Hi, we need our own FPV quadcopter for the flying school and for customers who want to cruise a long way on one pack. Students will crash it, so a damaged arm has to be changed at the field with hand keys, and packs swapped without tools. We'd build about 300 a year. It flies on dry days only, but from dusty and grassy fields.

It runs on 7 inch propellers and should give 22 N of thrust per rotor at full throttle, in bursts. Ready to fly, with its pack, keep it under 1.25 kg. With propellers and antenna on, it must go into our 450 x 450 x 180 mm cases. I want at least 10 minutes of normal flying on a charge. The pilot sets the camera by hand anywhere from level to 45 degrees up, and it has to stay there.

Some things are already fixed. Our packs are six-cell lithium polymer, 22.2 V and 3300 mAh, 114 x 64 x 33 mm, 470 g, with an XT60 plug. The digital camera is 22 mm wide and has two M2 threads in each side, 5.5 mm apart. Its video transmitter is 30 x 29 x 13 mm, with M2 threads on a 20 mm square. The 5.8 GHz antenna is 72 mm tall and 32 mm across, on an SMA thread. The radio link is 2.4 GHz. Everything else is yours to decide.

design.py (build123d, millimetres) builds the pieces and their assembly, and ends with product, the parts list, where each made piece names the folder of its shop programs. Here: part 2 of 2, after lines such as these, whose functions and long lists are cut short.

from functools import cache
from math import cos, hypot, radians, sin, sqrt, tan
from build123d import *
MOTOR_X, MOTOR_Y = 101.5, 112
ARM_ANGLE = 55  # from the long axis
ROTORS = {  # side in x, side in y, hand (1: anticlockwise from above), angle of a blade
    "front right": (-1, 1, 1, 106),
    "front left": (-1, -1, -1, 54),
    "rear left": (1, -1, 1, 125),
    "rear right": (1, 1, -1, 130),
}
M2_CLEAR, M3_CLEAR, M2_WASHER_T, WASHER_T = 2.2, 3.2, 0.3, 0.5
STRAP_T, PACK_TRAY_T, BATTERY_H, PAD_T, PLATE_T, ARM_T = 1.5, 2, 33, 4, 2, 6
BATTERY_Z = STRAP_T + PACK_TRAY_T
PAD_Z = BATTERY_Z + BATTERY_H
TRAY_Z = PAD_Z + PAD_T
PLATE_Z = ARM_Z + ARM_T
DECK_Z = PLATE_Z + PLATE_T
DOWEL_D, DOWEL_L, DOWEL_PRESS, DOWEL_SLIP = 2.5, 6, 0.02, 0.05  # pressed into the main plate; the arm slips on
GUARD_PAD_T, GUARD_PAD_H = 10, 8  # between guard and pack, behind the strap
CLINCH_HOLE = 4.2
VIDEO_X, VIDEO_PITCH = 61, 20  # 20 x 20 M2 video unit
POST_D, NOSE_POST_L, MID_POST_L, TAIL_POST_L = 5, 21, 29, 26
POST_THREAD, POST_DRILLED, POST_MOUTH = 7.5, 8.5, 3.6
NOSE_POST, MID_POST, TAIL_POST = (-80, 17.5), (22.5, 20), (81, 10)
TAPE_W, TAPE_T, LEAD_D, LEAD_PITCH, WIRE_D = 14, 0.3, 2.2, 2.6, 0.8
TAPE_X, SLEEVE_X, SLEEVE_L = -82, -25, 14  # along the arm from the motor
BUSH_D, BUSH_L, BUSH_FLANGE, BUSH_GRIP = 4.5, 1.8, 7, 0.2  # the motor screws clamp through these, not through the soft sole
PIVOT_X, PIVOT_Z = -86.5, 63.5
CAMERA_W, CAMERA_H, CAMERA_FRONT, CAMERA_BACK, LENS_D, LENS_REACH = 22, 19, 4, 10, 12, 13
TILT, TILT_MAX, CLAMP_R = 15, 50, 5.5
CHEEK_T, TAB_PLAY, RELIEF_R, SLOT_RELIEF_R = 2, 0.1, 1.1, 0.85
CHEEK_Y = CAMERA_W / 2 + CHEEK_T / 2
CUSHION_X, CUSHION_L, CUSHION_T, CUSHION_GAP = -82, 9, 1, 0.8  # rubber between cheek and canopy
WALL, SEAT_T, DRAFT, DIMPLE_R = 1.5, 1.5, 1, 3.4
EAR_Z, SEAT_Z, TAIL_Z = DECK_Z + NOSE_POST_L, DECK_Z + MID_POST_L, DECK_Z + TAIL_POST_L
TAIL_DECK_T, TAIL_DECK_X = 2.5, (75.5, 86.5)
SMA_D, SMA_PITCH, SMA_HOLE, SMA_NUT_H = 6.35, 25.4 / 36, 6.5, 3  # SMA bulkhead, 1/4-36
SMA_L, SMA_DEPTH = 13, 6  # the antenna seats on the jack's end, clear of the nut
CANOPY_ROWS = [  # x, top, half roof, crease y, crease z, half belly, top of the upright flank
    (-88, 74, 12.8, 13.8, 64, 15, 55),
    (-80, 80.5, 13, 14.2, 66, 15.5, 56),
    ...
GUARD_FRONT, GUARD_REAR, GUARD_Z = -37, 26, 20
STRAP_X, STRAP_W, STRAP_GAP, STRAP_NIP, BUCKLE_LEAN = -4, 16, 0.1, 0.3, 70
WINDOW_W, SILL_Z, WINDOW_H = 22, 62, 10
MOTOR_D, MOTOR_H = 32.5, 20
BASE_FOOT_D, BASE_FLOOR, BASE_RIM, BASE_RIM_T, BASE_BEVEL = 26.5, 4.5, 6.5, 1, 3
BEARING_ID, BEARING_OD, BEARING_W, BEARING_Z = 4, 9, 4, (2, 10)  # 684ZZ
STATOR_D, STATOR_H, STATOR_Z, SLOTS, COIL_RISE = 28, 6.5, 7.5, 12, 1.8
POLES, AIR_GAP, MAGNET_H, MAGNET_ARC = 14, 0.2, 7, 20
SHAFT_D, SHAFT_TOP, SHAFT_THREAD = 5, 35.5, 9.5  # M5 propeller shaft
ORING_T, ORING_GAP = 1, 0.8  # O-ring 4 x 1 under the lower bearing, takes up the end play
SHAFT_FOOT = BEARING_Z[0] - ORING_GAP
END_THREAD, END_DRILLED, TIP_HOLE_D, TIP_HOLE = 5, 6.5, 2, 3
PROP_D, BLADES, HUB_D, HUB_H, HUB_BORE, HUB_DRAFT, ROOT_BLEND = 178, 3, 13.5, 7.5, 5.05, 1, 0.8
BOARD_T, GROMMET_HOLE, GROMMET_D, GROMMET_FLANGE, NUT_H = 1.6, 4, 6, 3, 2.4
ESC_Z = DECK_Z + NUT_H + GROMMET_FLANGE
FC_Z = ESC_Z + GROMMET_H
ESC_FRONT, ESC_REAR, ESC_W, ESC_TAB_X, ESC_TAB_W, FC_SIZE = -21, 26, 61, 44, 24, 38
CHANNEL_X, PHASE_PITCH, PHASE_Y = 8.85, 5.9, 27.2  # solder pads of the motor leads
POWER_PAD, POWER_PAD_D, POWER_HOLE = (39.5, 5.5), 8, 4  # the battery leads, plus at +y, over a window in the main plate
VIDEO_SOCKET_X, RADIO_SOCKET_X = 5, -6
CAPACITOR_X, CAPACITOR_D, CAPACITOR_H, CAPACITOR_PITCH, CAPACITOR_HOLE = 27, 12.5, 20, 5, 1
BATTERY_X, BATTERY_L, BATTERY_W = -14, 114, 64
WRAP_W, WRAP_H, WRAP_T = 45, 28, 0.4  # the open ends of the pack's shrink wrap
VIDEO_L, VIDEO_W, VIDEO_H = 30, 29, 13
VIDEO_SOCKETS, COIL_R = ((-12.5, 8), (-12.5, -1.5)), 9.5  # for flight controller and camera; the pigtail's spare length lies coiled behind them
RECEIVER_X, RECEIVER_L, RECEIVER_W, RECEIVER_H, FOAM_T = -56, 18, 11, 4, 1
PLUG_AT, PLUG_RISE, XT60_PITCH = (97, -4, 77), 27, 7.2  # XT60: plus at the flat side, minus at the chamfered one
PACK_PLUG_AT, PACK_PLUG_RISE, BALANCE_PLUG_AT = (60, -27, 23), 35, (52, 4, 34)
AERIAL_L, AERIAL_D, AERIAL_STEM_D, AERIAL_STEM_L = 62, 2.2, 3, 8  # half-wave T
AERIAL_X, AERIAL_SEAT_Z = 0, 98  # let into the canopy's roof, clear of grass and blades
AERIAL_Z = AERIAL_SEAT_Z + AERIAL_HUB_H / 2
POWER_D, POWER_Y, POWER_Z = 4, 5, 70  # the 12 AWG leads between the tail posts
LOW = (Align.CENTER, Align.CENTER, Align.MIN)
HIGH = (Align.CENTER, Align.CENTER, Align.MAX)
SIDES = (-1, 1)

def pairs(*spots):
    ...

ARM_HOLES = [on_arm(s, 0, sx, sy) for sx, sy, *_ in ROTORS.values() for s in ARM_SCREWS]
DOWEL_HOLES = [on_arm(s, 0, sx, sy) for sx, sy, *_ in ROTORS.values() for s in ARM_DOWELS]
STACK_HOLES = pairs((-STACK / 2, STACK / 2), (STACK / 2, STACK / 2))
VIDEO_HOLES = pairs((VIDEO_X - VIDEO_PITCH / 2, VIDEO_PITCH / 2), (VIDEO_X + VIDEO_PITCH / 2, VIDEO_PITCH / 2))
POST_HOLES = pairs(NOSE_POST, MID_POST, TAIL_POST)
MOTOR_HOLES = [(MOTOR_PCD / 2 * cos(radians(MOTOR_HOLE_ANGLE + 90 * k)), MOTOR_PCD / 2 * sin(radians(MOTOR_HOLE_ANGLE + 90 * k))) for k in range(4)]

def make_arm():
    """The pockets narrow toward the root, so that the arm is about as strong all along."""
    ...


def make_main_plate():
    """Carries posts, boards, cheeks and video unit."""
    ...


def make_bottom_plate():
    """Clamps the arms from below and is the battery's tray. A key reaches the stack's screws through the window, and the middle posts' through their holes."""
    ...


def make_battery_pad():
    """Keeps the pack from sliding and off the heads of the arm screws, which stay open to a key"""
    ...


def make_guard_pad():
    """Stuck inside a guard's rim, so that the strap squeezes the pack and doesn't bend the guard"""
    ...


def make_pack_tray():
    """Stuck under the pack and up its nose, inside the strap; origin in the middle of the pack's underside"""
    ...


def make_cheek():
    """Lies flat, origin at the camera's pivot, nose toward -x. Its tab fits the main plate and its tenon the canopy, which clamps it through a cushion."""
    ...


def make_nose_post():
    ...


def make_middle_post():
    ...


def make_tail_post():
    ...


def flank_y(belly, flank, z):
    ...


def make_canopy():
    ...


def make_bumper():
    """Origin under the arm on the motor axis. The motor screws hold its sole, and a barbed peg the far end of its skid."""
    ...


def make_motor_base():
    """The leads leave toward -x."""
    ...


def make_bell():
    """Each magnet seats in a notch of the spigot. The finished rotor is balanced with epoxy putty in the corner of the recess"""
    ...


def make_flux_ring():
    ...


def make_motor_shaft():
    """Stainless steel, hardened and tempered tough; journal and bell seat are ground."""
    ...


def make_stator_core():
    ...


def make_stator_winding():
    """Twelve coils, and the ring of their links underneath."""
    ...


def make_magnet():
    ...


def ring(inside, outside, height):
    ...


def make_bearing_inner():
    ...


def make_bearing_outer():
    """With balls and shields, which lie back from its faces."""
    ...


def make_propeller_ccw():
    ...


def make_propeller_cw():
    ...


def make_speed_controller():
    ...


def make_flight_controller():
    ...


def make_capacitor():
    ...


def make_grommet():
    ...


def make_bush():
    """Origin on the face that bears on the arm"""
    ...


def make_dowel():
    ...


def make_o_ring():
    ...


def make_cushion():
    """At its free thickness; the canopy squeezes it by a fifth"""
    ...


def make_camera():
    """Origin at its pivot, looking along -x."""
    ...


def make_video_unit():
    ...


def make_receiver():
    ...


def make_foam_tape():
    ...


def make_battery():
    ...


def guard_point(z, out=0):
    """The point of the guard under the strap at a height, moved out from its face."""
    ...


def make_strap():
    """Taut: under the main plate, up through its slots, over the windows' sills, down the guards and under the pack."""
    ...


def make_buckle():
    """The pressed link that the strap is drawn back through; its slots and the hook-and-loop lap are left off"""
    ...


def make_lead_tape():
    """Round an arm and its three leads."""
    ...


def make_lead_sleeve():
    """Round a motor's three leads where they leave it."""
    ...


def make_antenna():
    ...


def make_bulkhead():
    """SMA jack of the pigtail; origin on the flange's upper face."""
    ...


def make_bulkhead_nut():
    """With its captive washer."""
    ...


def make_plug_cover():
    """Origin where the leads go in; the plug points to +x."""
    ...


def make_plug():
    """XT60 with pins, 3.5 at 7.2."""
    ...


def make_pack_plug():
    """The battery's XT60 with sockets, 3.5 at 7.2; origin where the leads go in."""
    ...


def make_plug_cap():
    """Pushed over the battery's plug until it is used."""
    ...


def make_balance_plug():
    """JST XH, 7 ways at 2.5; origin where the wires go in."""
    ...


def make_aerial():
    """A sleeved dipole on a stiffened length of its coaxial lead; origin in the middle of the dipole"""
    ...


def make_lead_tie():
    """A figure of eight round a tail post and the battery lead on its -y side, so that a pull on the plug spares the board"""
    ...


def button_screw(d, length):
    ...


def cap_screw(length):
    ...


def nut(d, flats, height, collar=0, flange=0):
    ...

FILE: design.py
def make_press_nut():
    with BuildPart() as piece:
        Cylinder(3.15, 1.5, align=LOW)
        Cylinder(CLINCH_HOLE / 2, 0.9, align=HIGH)
        Hole(1.5)
    return piece.part


if __name__ == "__main__":
    UNDER = Rot(180, 0, 0)
    feet = [Pos(sx * MOTOR_X, sy * MOTOR_Y, PLATE_Z) * Rot(0, 0, sy * (90 - sx * (90 - ARM_ANGLE))) for sx, sy, *_ in ROTORS.values()]
    rotors = [Pos(sx * MOTOR_X, sy * MOTOR_Y, PLATE_Z) * Rot(0, 0, angle) for sx, sy, _, angle in ROTORS.values()]
    hubs = lambda way: [at * Pos(0, 0, MOTOR_H) for at, rotor in zip(rotors, ROTORS.values()) if rotor[2] == way]
    aim = Pos(PIVOT_X, 0, PIVOT_Z) * Rot(0, TILT, 0)
    clamps = [aim * Pos(0, side * (CAMERA_W / 2 + CHEEK_T), z) * Rot(-90 * side, 0, 0) for z in (0, -CLAMP_R) for side in SIDES]
    plug_at = Pos(PLUG_AT) * Rot(0, -PLUG_RISE, 0)
    pack_plug_at = Pos(PACK_PLUG_AT) * Rot(0, -PACK_PLUG_RISE, 0) * UNDER
    guard_pad_z = GUARD_Z + 1 + GUARD_PAD_H / 2
    guard_pad_y = flank_y(*CANOPY_ROWS[6][5:], guard_pad_z) - WALL

    arm, bumper, cheek, tape, sleeve = make_arm(), make_bumper(), make_cheek(), make_lead_tape(), make_lead_sleeve()
    nose_post, middle_post, tail_post, press_nut, grommet = make_nose_post(), make_middle_post(), make_tail_post(), make_press_nut(), make_grommet()
    base, bell, flux_ring, shaft, magnet = make_motor_base(), make_bell(), make_flux_ring(), make_motor_shaft(), make_magnet()
    core, winding, inner, outer = make_stator_core(), make_stator_winding(), make_bearing_inner(), make_bearing_outer()
    prop_ccw, prop_cw = make_propeller_ccw(), make_propeller_cw()
    bush, o_ring, end_washer, cushion, lead_tie = make_bush(), make_o_ring(), ring(2.7, 6, WASHER_T), make_cushion(), make_lead_tie()
    dowel, guard_pad = make_dowel(), make_guard_pad()
    post_screw, motor_screw, stack_screw, end_screw = button_screw(3, 8), button_screw(3, 12), button_screw(3, 25), button_screw(2.5, 4)
    arm_screw, camera_screw, camera_washer = button_screw(3, 12), cap_screw(5), ring(M2_CLEAR, 5, M2_WASHER_T)
    video_screw, stack_nut, lock_nut, prop_nut = cap_screw(6), nut(3, 5.5, NUT_H), nut(3, 5.5, 2.9, 1.1), nut(5, 8, 5, 2, 11.8)

    assembly = Compound(children=[
        Pos(0, 0, PLATE_Z) * make_main_plate(),  # Main plate-1
        Pos(0, 0, TRAY_Z) * make_bottom_plate(),  # Bottom plate-1
        *[at * Pos(0, 0, -ARM_T) * arm for at in feet],  # Arm
        *[Pos(x, y, DECK_Z) * press_nut for x, y in ARM_HOLES],  # Press nut
        *[Pos(x, y, DECK_Z - DOWEL_L) * dowel for x, y in DOWEL_HOLES],  # Dowel
        *[Pos(x, y, TRAY_Z) * UNDER * arm_screw for x, y in ARM_HOLES],  # Arm screw
        *[Pos(x, y, DECK_Z) * nose_post for x, y in pairs(NOSE_POST)],  # Nose post
        *[Pos(x, y, DECK_Z) * middle_post for x, y in pairs(MID_POST)],  # Middle post
        *[Pos(x, y, DECK_Z) * tail_post for x, y in pairs(TAIL_POST)],  # Tail post
        *[Pos(x, y, PLATE_Z) * UNDER * post_screw for x, y in POST_HOLES],  # Post screw
        Pos(0, 0, 0) * make_canopy(),  # Canopy-1
        *[Pos(x, y, z) * post_screw for spot, z in ((NOSE_POST, EAR_Z + SEAT_T), (MID_POST, SEAT_Z + SEAT_T), (TAIL_POST, TAIL_Z + TAIL_DECK_T)) for x, y in pairs(spot)],  # Canopy screw
        *[Pos(PIVOT_X, side * CHEEK_Y + CHEEK_T / 2, PIVOT_Z) * Rot(90, 0, 0) * cheek for side in SIDES],  # Cheek
        *[Pos(x, y, EAR_Z - CUSHION_GAP) * cushion for x, y in pairs((CUSHION_X, CHEEK_Y))],  # Cushion
        aim * make_camera(),  # Camera-1
        *[at * camera_washer for at in clamps],  # Camera washer
        *[at * Pos(0, 0, M2_WASHER_T) * camera_screw for at in clamps],  # Camera screw
        *[at * Pos(0, 0, -ARM_T) * bumper for at in feet],  # Bumper
        *[at * Pos(x, y, -ARM_T) * bush for at in feet for x, y in MOTOR_HOLES],  # Bush
        *[at * Pos(x, y, -ARM_T - BUSH_L - WASHER_T) * UNDER * motor_screw for at in feet for x, y in MOTOR_HOLES],  # Motor screw
        *[at * base for at in feet],  # Motor base
        *[at * core for at in feet],  # Stator core
        *[at * winding for at in feet],  # Stator winding
        *[at * Pos(0, 0, z) * outer for at in feet for z in BEARING_Z],  # Bearing outer ring
        *[at * Pos(0, 0, z) * inner for at in rotors for z in BEARING_Z],  # Bearing inner ring
        *[at * shaft for at in rotors],  # Motor shaft
        *[at * bell for at in rotors],  # Bell
        *[at * flux_ring for at in rotors],  # Flux ring
        *[at * Rot(0, 0, 360 * k / POLES - MAGNET_ARC / 2) * magnet for at in rotors for k in range(POLES)],  # Magnet
        *[at * Pos(0, 0, SHAFT_FOOT + ORING_GAP / 2) * o_ring for at in rotors],  # O-ring
        *[at * Pos(0, 0, SHAFT_FOOT - WASHER_T) * end_washer for at in rotors],  # End washer
        *[at * Pos(0, 0, SHAFT_FOOT - WASHER_T) * UNDER * end_screw for at in rotors],  # End screw
        *[at * prop_ccw for at in hubs(1)],  # Propeller CCW
        *[at * prop_cw for at in hubs(-1)],  # Propeller CW
        *[at * Pos(0, 0, MOTOR_H + HUB_H) * prop_nut for at in rotors],  # Propeller nut
        *[at * Pos(TAPE_X, 0, -ARM_T) * tape for at in feet],  # Lead tape
        *[at * Pos(SLEEVE_X, 0, 0) * sleeve for at in feet],  # Lead sleeve
        *[Pos(x, y, PLATE_Z) * UNDER * stack_screw for x, y in STACK_HOLES],  # Stack screw
        *[Pos(x, y, DECK_Z) * stack_nut for x, y in STACK_HOLES],  # Stack nut
        *[Pos(x, y, z - GROMMET_FLANGE) * grommet for z in (ESC_Z, FC_Z) for x, y in STACK_HOLES],  # Grommet
        Pos(0, 0, ESC_Z) * make_speed_controller(),  # Speed controller-1
        Pos(CAPACITOR_X, 0, ESC_Z + BOARD_T) * make_capacitor(),  # Capacitor-1
        Pos(0, 0, FC_Z) * make_flight_controller(),  # Flight controller-1
        *[Pos(x, y, FC_Z + BOARD_T + GROMMET_FLANGE) * lock_nut for x, y in STACK_HOLES],  # Stack lock nut
        Pos(VIDEO_X, 0, DECK_Z) * make_video_unit(),  # Video unit-1
        *[Pos(x, y, PLATE_Z) * UNDER * video_screw for x, y in VIDEO_HOLES],  # Video screw
        Pos(RECEIVER_X, 0, DECK_Z) * make_foam_tape(),  # Foam tape-1
        Pos(RECEIVER_X, 0, DECK_Z + FOAM_T) * make_receiver(),  # Receiver-1
        Pos(AERIAL_X, 0, AERIAL_Z) * UNDER * make_aerial(),  # Aerial-1
        Pos(TAIL_POST[0], 0, TAIL_Z) * make_bulkhead(),  # Bulkhead-1
        Pos(TAIL_POST[0], 0, TAIL_Z + TAIL_DECK_T) * make_bulkhead_nut(),  # Bulkhead nut-1
        Pos(TAIL_POST[0], 0, TAIL_Z + SMA_L - SMA_DEPTH) * make_antenna(),  # Antenna-1
        *[Pos(TAIL_POST[0], side * TAIL_POST[1], POWER_Z) * Rot(90 - 90 * side, 0, 0) * lead_tie for side in SIDES],  # Lead tie
        plug_at * make_plug(),  # Plug-1
        plug_at * make_plug_cover(),  # Plug cover-1
        Pos(0, 0, PAD_Z) * make_battery_pad(),  # Battery pad-1
        *[Pos(STRAP_X, side * guard_pad_y, guard_pad_z) * Rot(side * (90 + DRAFT), 0, 0) * guard_pad for side in SIDES],  # Guard pad
        Pos(BATTERY_X, 0, BATTERY_Z) * make_battery(),  # Battery-1
        Pos(BATTERY_X, 0, BATTERY_Z) * make_pack_tray(),  # Pack tray-1
        pack_plug_at * make_pack_plug(),  # Pack plug-1
        pack_plug_at * make_plug_cap(),  # Plug cap-1
        Pos(BALANCE_PLUG_AT) * make_balance_plug(),  # Balance plug-1
        Pos(STRAP_X, 0, 0) * make_strap(),  # Strap-1
        Pos(STRAP_X, -guard_point(SILL_Z)[0], SILL_Z) * Rot(BUCKLE_LEAN, 0, 0) * Pos(0, 0, STRAP_GAP + STRAP_T) * make_buckle(),  # Buckle-1
    ])

    def copies(name, first, last=None):
        return [f"{name}-{n}" for n in range(first, (last or first) + 1)]

    def of_motor(name, m, count=1):
        return copies(name, m * count + 1, (m + 1) * count)

    def put(names, way, travel=40):
        return {"put": names, "from": way, "travel": travel}

    def one_by_one(names, way, travel=40):
        return [put([name], way, travel) for name in names]

    def cable(d, finish, *points):
        """Points are (place, heading) on the frame, or (body, place, heading)."""
        return {"d": d, "finish": finish, "through": [[p[0] if len(p) == 3 else "frame", list(p[-2]), list(p[-1])] for p in points]}

    def loom(count):
        """Offset and colour of each wire of a JST SH lead, 1 mm pitch."""
        return [((count - 1) / 2 - k, ("red rubber", "black rubber", "white rubber")[min(k, 2)]) for k in range(count)]

    def on(at, point, heading):
        return (at * Pos(point)).position, (at * Pos(heading)).position - at.position

    def motor_lead(m, k):
        sx, sy, *_ = list(ROTORS.values())[m]
        across, z = k * LEAD_PITCH, LEAD_D / 2
        along = lambda x, rise=0, heading=(1, 0, 0): on(feet[m], (x, sx * sy * across, z + rise), heading)
        return cable(LEAD_D, "black rubber",
                     ((sx * (CHANNEL_X - k * PHASE_PITCH), sy * PHASE_Y, ESC_Z + BOARD_T + z), (sx, sy * 0.45 * (k + 1), 0.1)),
                     ((sx * 24, sy * (PHASE_Y + LEAD_PITCH + across), ESC_Z + BOARD_T + 1.6), (sx, 0, 0)),
                     along(TAPE_X - TAPE_W / 2 - 9, 3.2, (1, -sx * sy * 0.35, -0.4)),
                     along(TAPE_X - TAPE_W / 2), along(TAPE_X + TAPE_W / 2), along(SLEEVE_X - SLEEVE_L / 2, TAPE_T), along(SLEEVE_X + SLEEVE_L / 2, TAPE_T),
                     along(-11, STATOR_Z - COIL_RISE - z - 0.4, (1, 0, 1.2)))

    UP, DOWN, AFT, FORE, LEFT, RIGHT = (0, 0, 1), (0, 0, -1), (1, 0, 0), (-1, 0, 0), (0, -1, 0), (0, 1, 0)
    MOTORS = range(len(ROTORS))
    props = ["Propeller CCW-1", "Propeller CW-1", "Propeller CCW-2", "Propeller CW-2"]
    posts = [c for name in ("Nose post", "Middle post", "Tail post") for c in copies(name, 1, 2)]
    ANODISED, BLACK_STEEL, BLUE = "#202022 anodised", "blackened steel", "#2f9ff2 plastic"
    made = lambda folder, material, finish: {"folder": folder, "material": material, "finish": finish}
    thread = lambda male, d, pitch, start, end: {"male": male, "d": d, "pitch": pitch, "from": list(start), "to": list(end)}
    post_threads = lambda length: {"threads": [thread(False, 3, 0.5, (0, 0, z), (0, 0, z + way * POST_THREAD)) for z, way in ((0, 1), (length, -1))]}
    STATOR = "wound stator 2806.5 of a brushless motor, 12 slots, 1300 rpm/V, 25 V 45 A"
    XT60, PACK_XT60 = "XT60H plug with cover, 60 A", "XT60 socket of the battery with its cap, 60 A"
    STRAP = "hook-and-loop battery strap 16 x 400 with steel buckle"
    esc_top, fc_top, video_top, pack_end = ESC_Z + BOARD_T, FC_Z + BOARD_T, DECK_Z + VIDEO_H, BATTERY_X + BATTERY_L / 2
    sockets, bend = [(VIDEO_X + x, y, video_top + 1.5) for x, y in VIDEO_SOCKETS], 3 * POWER_D
    POLARITY = (("#8e2a22 rubber", 1), ("black rubber", -1))  # each lead's colour, and its side in either half of the XT60

    product = {
        "name": "FPV quadcopter, 7 inch",
        "yearly": 300,
        "balances": True,
        "pieces": {
            "Main plate": made("main_plate", "aluminium 7075-T6", ANODISED),
            "Bottom plate": made("bottom_plate", "aluminium 7075-T6", ANODISED),
            "Arm": made("arm", "aluminium 7075-T6", ANODISED),
            "Cheek": made("cheek", "aluminium 7075-T6", ANODISED),
            "Canopy": made("canopy", "PA6-GF30", "#242426 plastic"),
            "Nose post": made("nose_post", "aluminium 6061-T6", "aluminium") | post_threads(NOSE_POST_L),
            "Middle post": made("middle_post", "aluminium 6061-T6", ANODISED) | post_threads(MID_POST_L),
            "Tail post": made("tail_post", "aluminium 6061-T6", ANODISED) | post_threads(TAIL_POST_L),
            "Bumper": made("bumper", "TPU", "black rubber"),
            "Battery pad": made("battery_pad", "rubber", "black rubber"),
            "Guard pad": made("guard_pad", "rubber", "black rubber"),
            "Pack tray": made("pack_tray", "ABS", "black plastic"),
            "Motor base": made("motor_base", "aluminium 7075-T6", ANODISED) | {"threads": [thread(False, 3, 0.5, (x, y, 0), (x, y, BASE_FLOOR)) for x, y in MOTOR_HOLES]},
            "Bell": made("bell", "aluminium 7075-T6", ANODISED),
            "Flux ring": made("flux_ring", "mild steel S235", "black paint"),
            "Motor shaft": made("motor_shaft", "stainless steel 420", "steel") | {"threads": [
                thread(True, SHAFT_D, 0.8, (0, 0, SHAFT_TOP), (0, 0, SHAFT_TOP - SHAFT_THREAD)), thread(False, 2.5, 0.45, (0, 0, SHAFT_FOOT), (0, 0, SHAFT_FOOT + END_THREAD))]},
            "Propeller CCW": made("propeller_ccw", "PA6-GF30", BLUE),
            "Propeller CW": made("propeller_cw", "PA6-GF30", BLUE),
            "Speed controller": made("speed_controller", "FR4", "black plastic"),
            "Flight controller": made("flight_controller", "FR4", "black plastic"),
            "Stator core": {"bought": STATOR, "material": "electrical steel M270-35A", "finish": "dark grey paint", "grams": 12},
            "Stator winding": {"bought": STATOR, "material": "copper", "finish": "copper", "grams": 9},
            "Magnet": {"bought": "arc magnet N52H, 7 x 5.1 x 0.8", "finish": "nickel", "grams": 0.22},
            "Bearing outer ring": {"bought": "BEARING 684"},
            "Bearing inner ring": {"bought": "BEARING 684"},
            "O-ring": {"bought": "ORING 4x1"},
            "End washer": {"bought": "ISO7089 M2.5"},
            "End screw": {"bought": "ISO7380 M2.5x4"},  # carries the thrust and no torque; the lock nut holds the propeller
            "Propeller nut": {"bought": "flanged nylon-insert lock nut DIN 6926 M5, aluminium", "material": "aluminium 7075-T6", "finish": ANODISED, "grams": 0.9,
                              "threads": [thread(False, SHAFT_D, 0.8, (0, 0, 0), (0, 0, 7))]},
            "Press nut": {"bought": "CLINCH M3", "finish": BLACK_STEEL},
            "Dowel": {"bought": "ISO2338 2.5x6"},
            "Arm screw": {"bought": "ISO7380 M3x12", "finish": BLACK_STEEL},
            "Motor screw": {"bought": "ISO7380 M3x12", "finish": BLACK_STEEL},
            "Bush": {"bought": "flanged spacer M3, 4.5 x 1.8, flange 7 x 0.5", "material": "aluminium 6061-T6", "finish": ANODISED, "grams": 0.08},
            "Post screw": {"bought": "ISO7380 M3x8", "finish": BLACK_STEEL},
            "Canopy screw": {"bought": "ISO7380 M3x8 with thread-locking patch", "finish": BLACK_STEEL},
            "Stack screw": {"bought": "ISO7380 M3x25", "finish": BLACK_STEEL},
            "Stack nut": {"bought": "ISO4032 M3", "finish": BLACK_STEEL},
            "Stack lock nut": {"bought": "ISO10511 M3", "finish": BLACK_STEEL},
            "Camera screw": {"bought": "ISO4762 M2x5 with thread-locking patch", "finish": BLACK_STEEL},
            "Camera washer": {"bought": "ISO7089 M2", "finish": BLACK_STEEL},
            "Video screw": {"bought": "ISO4762 M2x6", "finish": BLACK_STEEL},
            "Grommet": {"bought": "damping grommet M3 for a 4 mm hole", "material": "silicone", "finish": "black rubber", "grams": 0.15},
            "Capacitor": {"bought": "low-ESR electrolytic capacitor 1000 uF 35 V, 12.5 x 20", "finish": "black plastic", "grams": 3.5},
            "Camera": {"bought": "digital FPV camera 1080p, 22 mm, 5 V 1 W", "finish": "black plastic", "grams": 9,
                       "threads": [thread(False, 2, 0.4, (0, side * CAMERA_W / 2, z), (0, side * (CAMERA_W / 2 - 4), z)) for z in (0, -CLAMP_R) for side in SIDES]},
            "Video unit": {"bought": "digital video transmitter 5.8 GHz, 9 V 5 W", "material": "aluminium 6061-T6", "finish": "dark grey paint", "grams": 19,
                           "threads": [thread(False, 2, 0.4, (x - VIDEO_X, y, 0), (x - VIDEO_X, y, 5)) for x, y in VIDEO_HOLES]},
            "Receiver": {"bought": "radio receiver 2.4 GHz, sleeved, 5 V 0.5 W", "finish": "black plastic", "grams": 1.5},
            "Aerial": {"bought": "T dipole aerial 2.4 GHz on a coaxial lead with U.FL plug, sleeved", "finish": "black plastic", "grams": 1.2},
            "Foam tape": {"bought": "double-sided foam tape 1 mm", "material": "foam", "finish": "black rubber", "grams": 0.1},
            "Lead tie": {"bought": "cable tie 2.5 mm, short", "material": "PA6", "finish": "black plastic", "grams": 0.1},
            "Cushion": {"bought": "self-adhesive rubber strip 2 x 1, 70 Shore A", "material": "rubber", "finish": "black rubber", "grams": 0.02},
            "Lead tape": {"bought": "cloth tape 14 mm", "material": "fabric", "finish": "#303032 plastic", "grams": 0.2},
            "Lead sleeve": {"bought": "heat-shrink sleeve 6 mm", "material": "rubber", "finish": "black rubber", "grams": 0.1},
            "Bulkhead": {"bought": "SMA bulkhead jack, 13 mm thread, on a 120 mm coaxial pigtail", "material": "brass C360", "finish": "nickel", "grams": 3,
                         "threads": [thread(True, SMA_D, SMA_PITCH, (0, 0, 0), (0, 0, SMA_L))]},
            "Bulkhead nut": {"bought": "SMA nut 1/4-36 with washer", "material": "brass C360", "finish": "nickel", "grams": 0.7,
                             "threads": [thread(False, SMA_D, SMA_PITCH, (0, 0, 0), (0, 0, SMA_NUT_H))]},
            "Antenna": {"bought": "mushroom antenna 5.8 GHz, circularly polarised, SMA", "material": "ABS", "finish": "#242426 plastic", "grams": 14.7,
                        "threads": [thread(False, SMA_D, SMA_PITCH, (0, 0, 0), (0, 0, SMA_DEPTH))]},
            "Plug": {"bought": XT60, "material": "PA6", "finish": "#e6b25a plastic", "grams": 3.5},
            "Plug cover": {"bought": XT60, "material": "PA6", "finish": "#55555a plastic", "grams": 0.7},
            "Battery": {"bought": "lithium polymer battery 6S 22.2 V 3300 mAh 60C", "finish": "#c4c4c8 plastic", "grams": 470},
            "Pack plug": {"bought": PACK_XT60, "material": "PA6", "finish": "#e6b25a plastic", "grams": 3.8},
            "Plug cap": {"bought": PACK_XT60, "material": "PVC", "finish": "#7a2a24 plastic", "grams": 0.7},
            "Balance plug": {"bought": "JST XH balance plug of the battery, 7 ways", "material": "PA6", "finish": "white plastic", "grams": 0.6},
            "Strap": {"bought": STRAP, "material": "fabric", "finish": "#26262a plastic", "grams": 5},
            "Buckle": {"bought": STRAP, "material": "stainless steel 304", "finish": "#96928e paint", "grams": 2.4},
        },
        "bodies": {
            "frame": ["Main plate-1"],
            "camera": ["Camera-1", *copies("Camera screw", 1, 4), *copies("Camera washer", 1, 4)],
            **{f"{name} rotor": [props[m], *(c for piece, count in (("Motor shaft", 1), ("Bell", 1), ("Flux ring", 1), ("Magnet", POLES), ("Bearing inner ring", 2),
                                                                    ("O-ring", 1), ("End washer", 1), ("End screw", 1), ("Propeller nut", 1)) for c in of_motor(piece, m, count))] for m, name in enumerate(ROTORS)},
        },

        "joins": [
            *[[c, "Main plate-1", "press"] for name in ("Press nut", "Dowel") for c in copies(name, 1, 8)],
            *[[f"Bumper-{m + 1}", f"Arm-{m + 1}", "snap"] for m in MOTORS],
            *[[c, f"Motor base-{m + 1}", "glue"] for m in MOTORS for c in of_motor("Bearing outer ring", m, 2)],  # retaining compound
            *[[c, f"Motor shaft-{m + 1}", "press"] for m in MOTORS for c in of_motor("Bearing inner ring", m, 2)],  # a push fit, so that the rotor draws out
            *[[c, f"Flux ring-{m + 1}", "glue"] for m in MOTORS for c in of_motor("Magnet", m, POLES)],
            *[[f"{a}-{m + 1}", f"{b}-{m + 1}", how] for m in MOTORS for a, b, how in (
                ("Stator core", "Motor base", "glue"), ("Flux ring", "Bell", "glue"), ("Motor shaft", "Bell", "press"), ("Lead tape", "Arm", "glue"))],
            # glue on a screw is medium thread lock, which a key undoes
            *[[f"End screw-{m + 1}", f"Motor shaft-{m + 1}", "glue"] for m in MOTORS],
            *[[c, f"Motor base-{m + 1}", "glue"] for m in MOTORS for c in of_motor("Motor screw", m, 4)],
            *[[f"Arm screw-{n}", f"Press nut-{n}", "glue"] for n in range(1, 9)],
            *[[f"Post screw-{n}", c, "glue"] for n, c in enumerate(posts, 1)],  # these hold the posts while the canopy's screws are undone
            *[[c, "Video unit-1", "glue"] for c in copies("Video screw", 1, 4)],
            *[[f"Cushion-{n}", f"Cheek-{n}", "glue"] for n in (1, 2)],
            *[[f"Guard pad-{n}", "Canopy-1", "glue"] for n in (1, 2)],
            ["Capacitor-1", "Speed controller-1", "solder"], ["Capacitor-1", "Speed controller-1", "glue"],  # bedded in neutral silicone
            ["Foam tape-1", "Main plate-1", "glue"], ["Receiver-1", "Foam tape-1", "glue"], ["Battery pad-1", "Bottom plate-1", "glue"],
            ["Aerial-1", "Canopy-1", "glue"], ["Pack tray-1", "Battery-1", "glue"], *[[f"Lead tie-{n}", f"Tail post-{n}", "tie"] for n in (1, 2)],
        ],
        "joints": [
            *[{"name": name, "type": "hinge", "on": "frame", "moves": f"{name} rotor", "at": [sx * MOTOR_X, sy * MOTOR_Y, PLATE_Z + STATOR_Z], "axis": [0, 0, 1]}
              for name, (sx, sy, *_) in ROTORS.items()],
            {"name": "camera tilt", "type": "hinge", "on": "frame", "moves": "camera", "at": [PIVOT_X, 0, PIVOT_Z], "axis": [0, 1, 0],
             "range": [-TILT, TILT_MAX - TILT], "holds_by": ["Camera screw-3", "Cheek-1"]},
        ],
        "stops": [{"joint": "camera tilt", "at": end, "between": ["Camera screw-3", "Cheek-1"]} for end in (-TILT, TILT_MAX - TILT)],
        # 1300 rpm/V gives 7.3 mN m an ampere: 20 A lasting, 45 A peak; 22,000 rpm under load
        "drives": [{"joint": name, "by": [f"Stator core-{m + 1}", f"Flux ring-{m + 1}"], "rated": 0.145, "peak": 0.33, "speed": 132000, "brake": False} for m, name in enumerate(ROTORS)],
        # Rails
        #   22.2 V (25.2 full): battery, XT60, 12 AWG leads, speed controller; 9.2 A in hover, 80 A in a climb, 180 A for 2 s
        #     The pack has no main fuse or cut-out, since one that tripped would drop the craft. The flight controller watches its voltage and current, and throttles
        #     back to the plug's 60 A at 65,000 A2s or 10 s above it, counted afresh after a minute without; at 200 A the shunts trip the drivers' overcurrent inputs. The charger watches the cells, through the
        #     balance plug. A 1 A fuse guards the thin lead to the flight controller
        #   3.3 V, 0.2 A: step-down converter on the speed controller, for its four STSPIN32F0
        #   9 V, 1 A: step-down converter on the flight controller, for the video unit, which feeds the camera
        #   5 V, 1 A: step-down converter on the flight controller, for the receiver and the 3.3 V regulator (processor, gyroscope, barometer)
        # Each motor: three 18 AWG leads from its bridge on the speed controller, 45 A peak; no brake or encoder, three comparators read its place from back EMF
        # Speed controller J2 to flight controller J2: eight wires (battery, ground, current, telemetry, four throttles)
        # Video unit: flight controller J3, six wires; camera and antenna: coaxial leads from the video unit; aerial: coaxial lead from the receiver
        # USB: flight controller J1, with a TVS array behind it, reached through the left window with the strap open
        # Receiver: flight controller J4, four wires. Stopping: the radio disarms the bridges; the XT60, drawn unplugged, is the main switch
        "cables": [
            *[motor_lead(m, k) for m in MOTORS for k in (-1, 0, 1)],
            *[cable(POWER_D, finish, ((POWER_PAD[0], side * POWER_PAD[1], esc_top), UP), ((POWER_PAD[0], side * POWER_PAD[1], arch_z - bend), UP),
                    ((POWER_PAD[0] + bend, side * POWER_PAD[1], arch_z), AFT), ((TAIL_POST[0], side * POWER_Y, POWER_Z), AFT),
                    *(on(plug_at, (depth, side * XT60_PITCH / 2, 0), AFT) for depth in (0, 8)))
              for (finish, side), arch_z in zip(POLARITY, (84, 75))],
            *[cable(POWER_D, finish, ((pack_end - WRAP_T, exit_y, 30), AFT), ((x, 33, 30), RIGHT), ((x, y, 30), RIGHT), ((x, y + 13, 17), DOWN), ((x, y, 4), LEFT), (last, (-0.2, -1, 0)),
                    on(pack_plug_at, (0, side * XT60_PITCH / 2, 0), AFT))  # over 150 long, to reach the craft's plug from behind; the spare lies in a loop
              for (finish, side), (exit_y, x, y, last) in zip(POLARITY, ((15, 61, 36, (46, -13, 4)), (20, 56, 44, (47, -3, 9))))],
            cable(2.6, "#4a2422 rubber", ((pack_end - WRAP_T, -15, 21), AFT), ((59, -19, 32), (0.3, 0.1, 1)), ((60, -12, 44), (0, 1, 0.5)), ((57, -2, 45), (-0.4, 1, -0.4)),
                  (BALANCE_PLUG_AT, DOWN)),  # the balance lead's seven wires as one
            *[cable(WIRE_D, finish, ((ESC_FRONT, y, esc_top + 1.5), FORE), ((ESC_FRONT - 5, y, (esc_top + fc_top) / 2 + 1.5), UP), ((-FC_SIZE / 2, y, fc_top + 1.5), AFT))
              for y, finish in loom(8)],
            cable(2, "black plastic", ((VIDEO_SOCKET_X, FC_SIZE / 2, fc_top + 1.5), RIGHT), ((14, 27, 68), AFT), ((25, 25.5, 70), (1, -0.4, 0.2)), ((41, 12.5, 72.5), (1, -0.7, 0)), (sockets[0], DOWN)),  # six wires as one
            *[cable(WIRE_D, finish, ((RADIO_SOCKET_X + u, FC_SIZE / 2, fc_top + 1.5), RIGHT), ((-13, 25.5 + u, 68), FORE), ((-32 - u, 10 + u, 59), (-1, -0.9, -0.5)),
                    ((RECEIVER_X + RECEIVER_L / 2, 2 + u, DECK_Z + 3), FORE)) for u, finish in loom(4)],
            cable(1.1, "black plastic", ((RECEIVER_X + RECEIVER_L / 2, -3, DECK_Z + 3), AFT), ((-36, -6, 62), (0.5, -0.2, 1)), ((-20, -7, 73), (1, 0, 0.3)),
                  *[on(Pos(AERIAL_X + 19, 0, 86 + 0.4 * k) * Rot(0, 0, 90 * k), (0, -COIL_R, 0), AFT) for k in range(7)],  # spare length under the roof, for lifting the canopy
                  ((AERIAL_X + 4.5, 1, AERIAL_Z - AERIAL_STEM_L - 4.7), (-1, -0.3, 0)), ((AERIAL_X, 0, AERIAL_Z - AERIAL_STEM_L), UP)),
            cable(2, "black plastic", ("camera", *on(aim, (CAMERA_BACK, 0, 0), AFT)), ((-55, 0, 68), (1, 0, 0.6)), ((-20, 0, 80), AFT), ((32, 0, 82), AFT), (sockets[1], DOWN)),
            # the pigtail's turn and a half let the canopy rise 100, or lie beside the frame while it is plugged in
            cable(1.4, "black plastic", *[on(Pos(VIDEO_X + 1, 0, video_top + 0.8 + 0.4 * k) * Rot(0, 0, 90 * k), (0, COIL_R, 0), FORE) for k in range(7)],
                  ((TAIL_POST[0] - 4.5, -1, TAIL_Z - 10.7), (1, 0.3, 0)), ((TAIL_POST[0], 0, TAIL_Z - 6), UP)),
        ],
        "order": [
            put(["Main plate-1"], UP),
            put(copies("Press nut", 1, 8), UP), put(copies("Dowel", 1, 8), UP),
            put(copies("Stack screw", 1, 4), DOWN), put(copies("Stack nut", 1, 4), UP),
            *[step for n, c in enumerate(posts, 1) for step in (put([f"Post screw-{n}"], DOWN), put([c], UP))],  # each post is run onto its screw
            put(["Video unit-1"], UP), put(copies("Video screw", 1, 4), DOWN),
            *one_by_one(copies("Arm", 1, 4), DOWN), put(["Bottom plate-1"], DOWN), put(copies("Arm screw", 1, 8), DOWN),  # underside up, the arms on their dowels
            *[step for m in MOTORS for step in (
                {"group": f"motor {m + 1}", "steps": [
                    put(of_motor("Motor base", m), UP),
                    put([f"Bearing outer ring-{2 * m + 2}", f"Bearing inner ring-{2 * m + 2}"], UP),
                    put([*of_motor("Stator core", m), *of_motor("Stator winding", m)], UP),
                    {"group": f"rotor {m + 1}", "steps": [
                        put(of_motor("Bell", m), UP), put(of_motor("Motor shaft", m), DOWN), put(of_motor("Flux ring", m), DOWN), put(of_motor("Magnet", m, POLES), DOWN)]},
                    put([f"@rotor {m + 1}"], UP),  # a tube through the empty lower seat backs the upper bearing's inner ring
                    put([f"Bearing outer ring-{2 * m + 1}", f"Bearing inner ring-{2 * m + 1}"], DOWN),  # a flat sleeve pushes both rings, with the shaft's tip on the anvil
                    *(put(of_motor(name, m), DOWN) for name in ("O-ring", "End washer", "End screw"))]},
                {"group": f"bumper {m + 1}", "steps": [put(of_motor("Bumper", m), UP), put(of_motor("Bush", m, 4), DOWN)]},
                put([f"@bumper {m + 1}"], DOWN), put([f"@motor {m + 1}"], UP), put(of_motor("Motor screw", m, 4), DOWN))],
            # the battery leads are soldered on the bench, from below, and clipped before the capacitor goes on
            {"group": "speed controller", "steps": [put(["Speed controller-1"], UP), put(["Plug-1", "Plug cover-1"], UP), put(["Capacitor-1"], UP), put(copies("Grommet", 1, 4), UP)]},
            put(["@speed controller"], UP),
            put(copies("Lead sleeve", 1, 4), UP), {"put": copies("Lead tape", 1, 4), "in_place": "wound"},  # the sleeves slide over the leads before these are soldered
            {"put": copies("Lead tie", 1, 2), "in_place": "tied"},
            {"group": "flight controller", "steps": [put(["Flight controller-1"], UP), put(copies("Grommet", 5, 8), UP)]},
            put(["@flight controller"], UP), put(copies("Stack lock nut", 1, 4), UP),
            put(["Foam tape-1"], UP), put(["Receiver-1"], UP),
            {"group": "camera", "steps": [
                put(["Camera-1"], UP), put(["Cheek-1"], LEFT), put(["Cheek-2"], RIGHT),
                *[put([f"{name}-{n}", f"{name}-{n + 2}"], way) for n, way in ((1, LEFT), (2, RIGHT)) for name in ("Camera washer", "Camera screw")]]},
            put(["@camera"], UP), put(copies("Cushion", 1, 2), UP),
            {"group": "canopy", "steps": [put(["Canopy-1"], UP), put(["Bulkhead-1"], DOWN), put(["Bulkhead nut-1"], UP), put(["Aerial-1"], UP)]},
            put(["@canopy"], UP, 90), put(copies("Canopy screw", 1, 6), UP), put(["Antenna-1"], UP),
            put(["Guard pad-1"], RIGHT, 15), put(["Guard pad-2"], LEFT, 15), put(["Battery pad-1"], DOWN),             {"group": "pack", "steps": [put(["Battery-1", "Pack plug-1", "Plug cap-1", "Balance plug-1"], UP), put(["Pack tray-1"], DOWN)]},
            put(["@pack"], DOWN, 60),
            {"put": ["Strap-1"], "in_place": "threaded"}, put(["Buckle-1"], (0, -1, 0.4)),  # in at a window, down the plate's slot, which a finger reaches behind the guard, and up the other
            put(props, UP), put(copies("Propeller nut", 1, 4), UP),
        ],
        "show": [
            {"move": {"camera tilt": TILT_MAX - TILT}, "seconds": 0.8},
            {"move": {"camera tilt": 0}, "seconds": 0.6},
            {"move": {name: hand * 360 for name, (_, _, hand, _) in ROTORS.items()}, "seconds": 1.2},
            {"move": {name: hand * 3600 for name, (_, _, hand, _) in ROTORS.items()}, "seconds": 3.6, "steady": True},
        ],
        "spec": {
            "grams": 1120,
            "volts": 22.2,
            "loads": [{"on": f"Motor base-{m + 1}", "newtons": 22, "way": [0, 0, 1], "at": [sx * MOTOR_X, sy * MOTOR_Y, PLATE_Z + STATOR_Z]}  # full thrust
                      for m, (sx, sy, *_) in enumerate(ROTORS.values())],
        },
    }
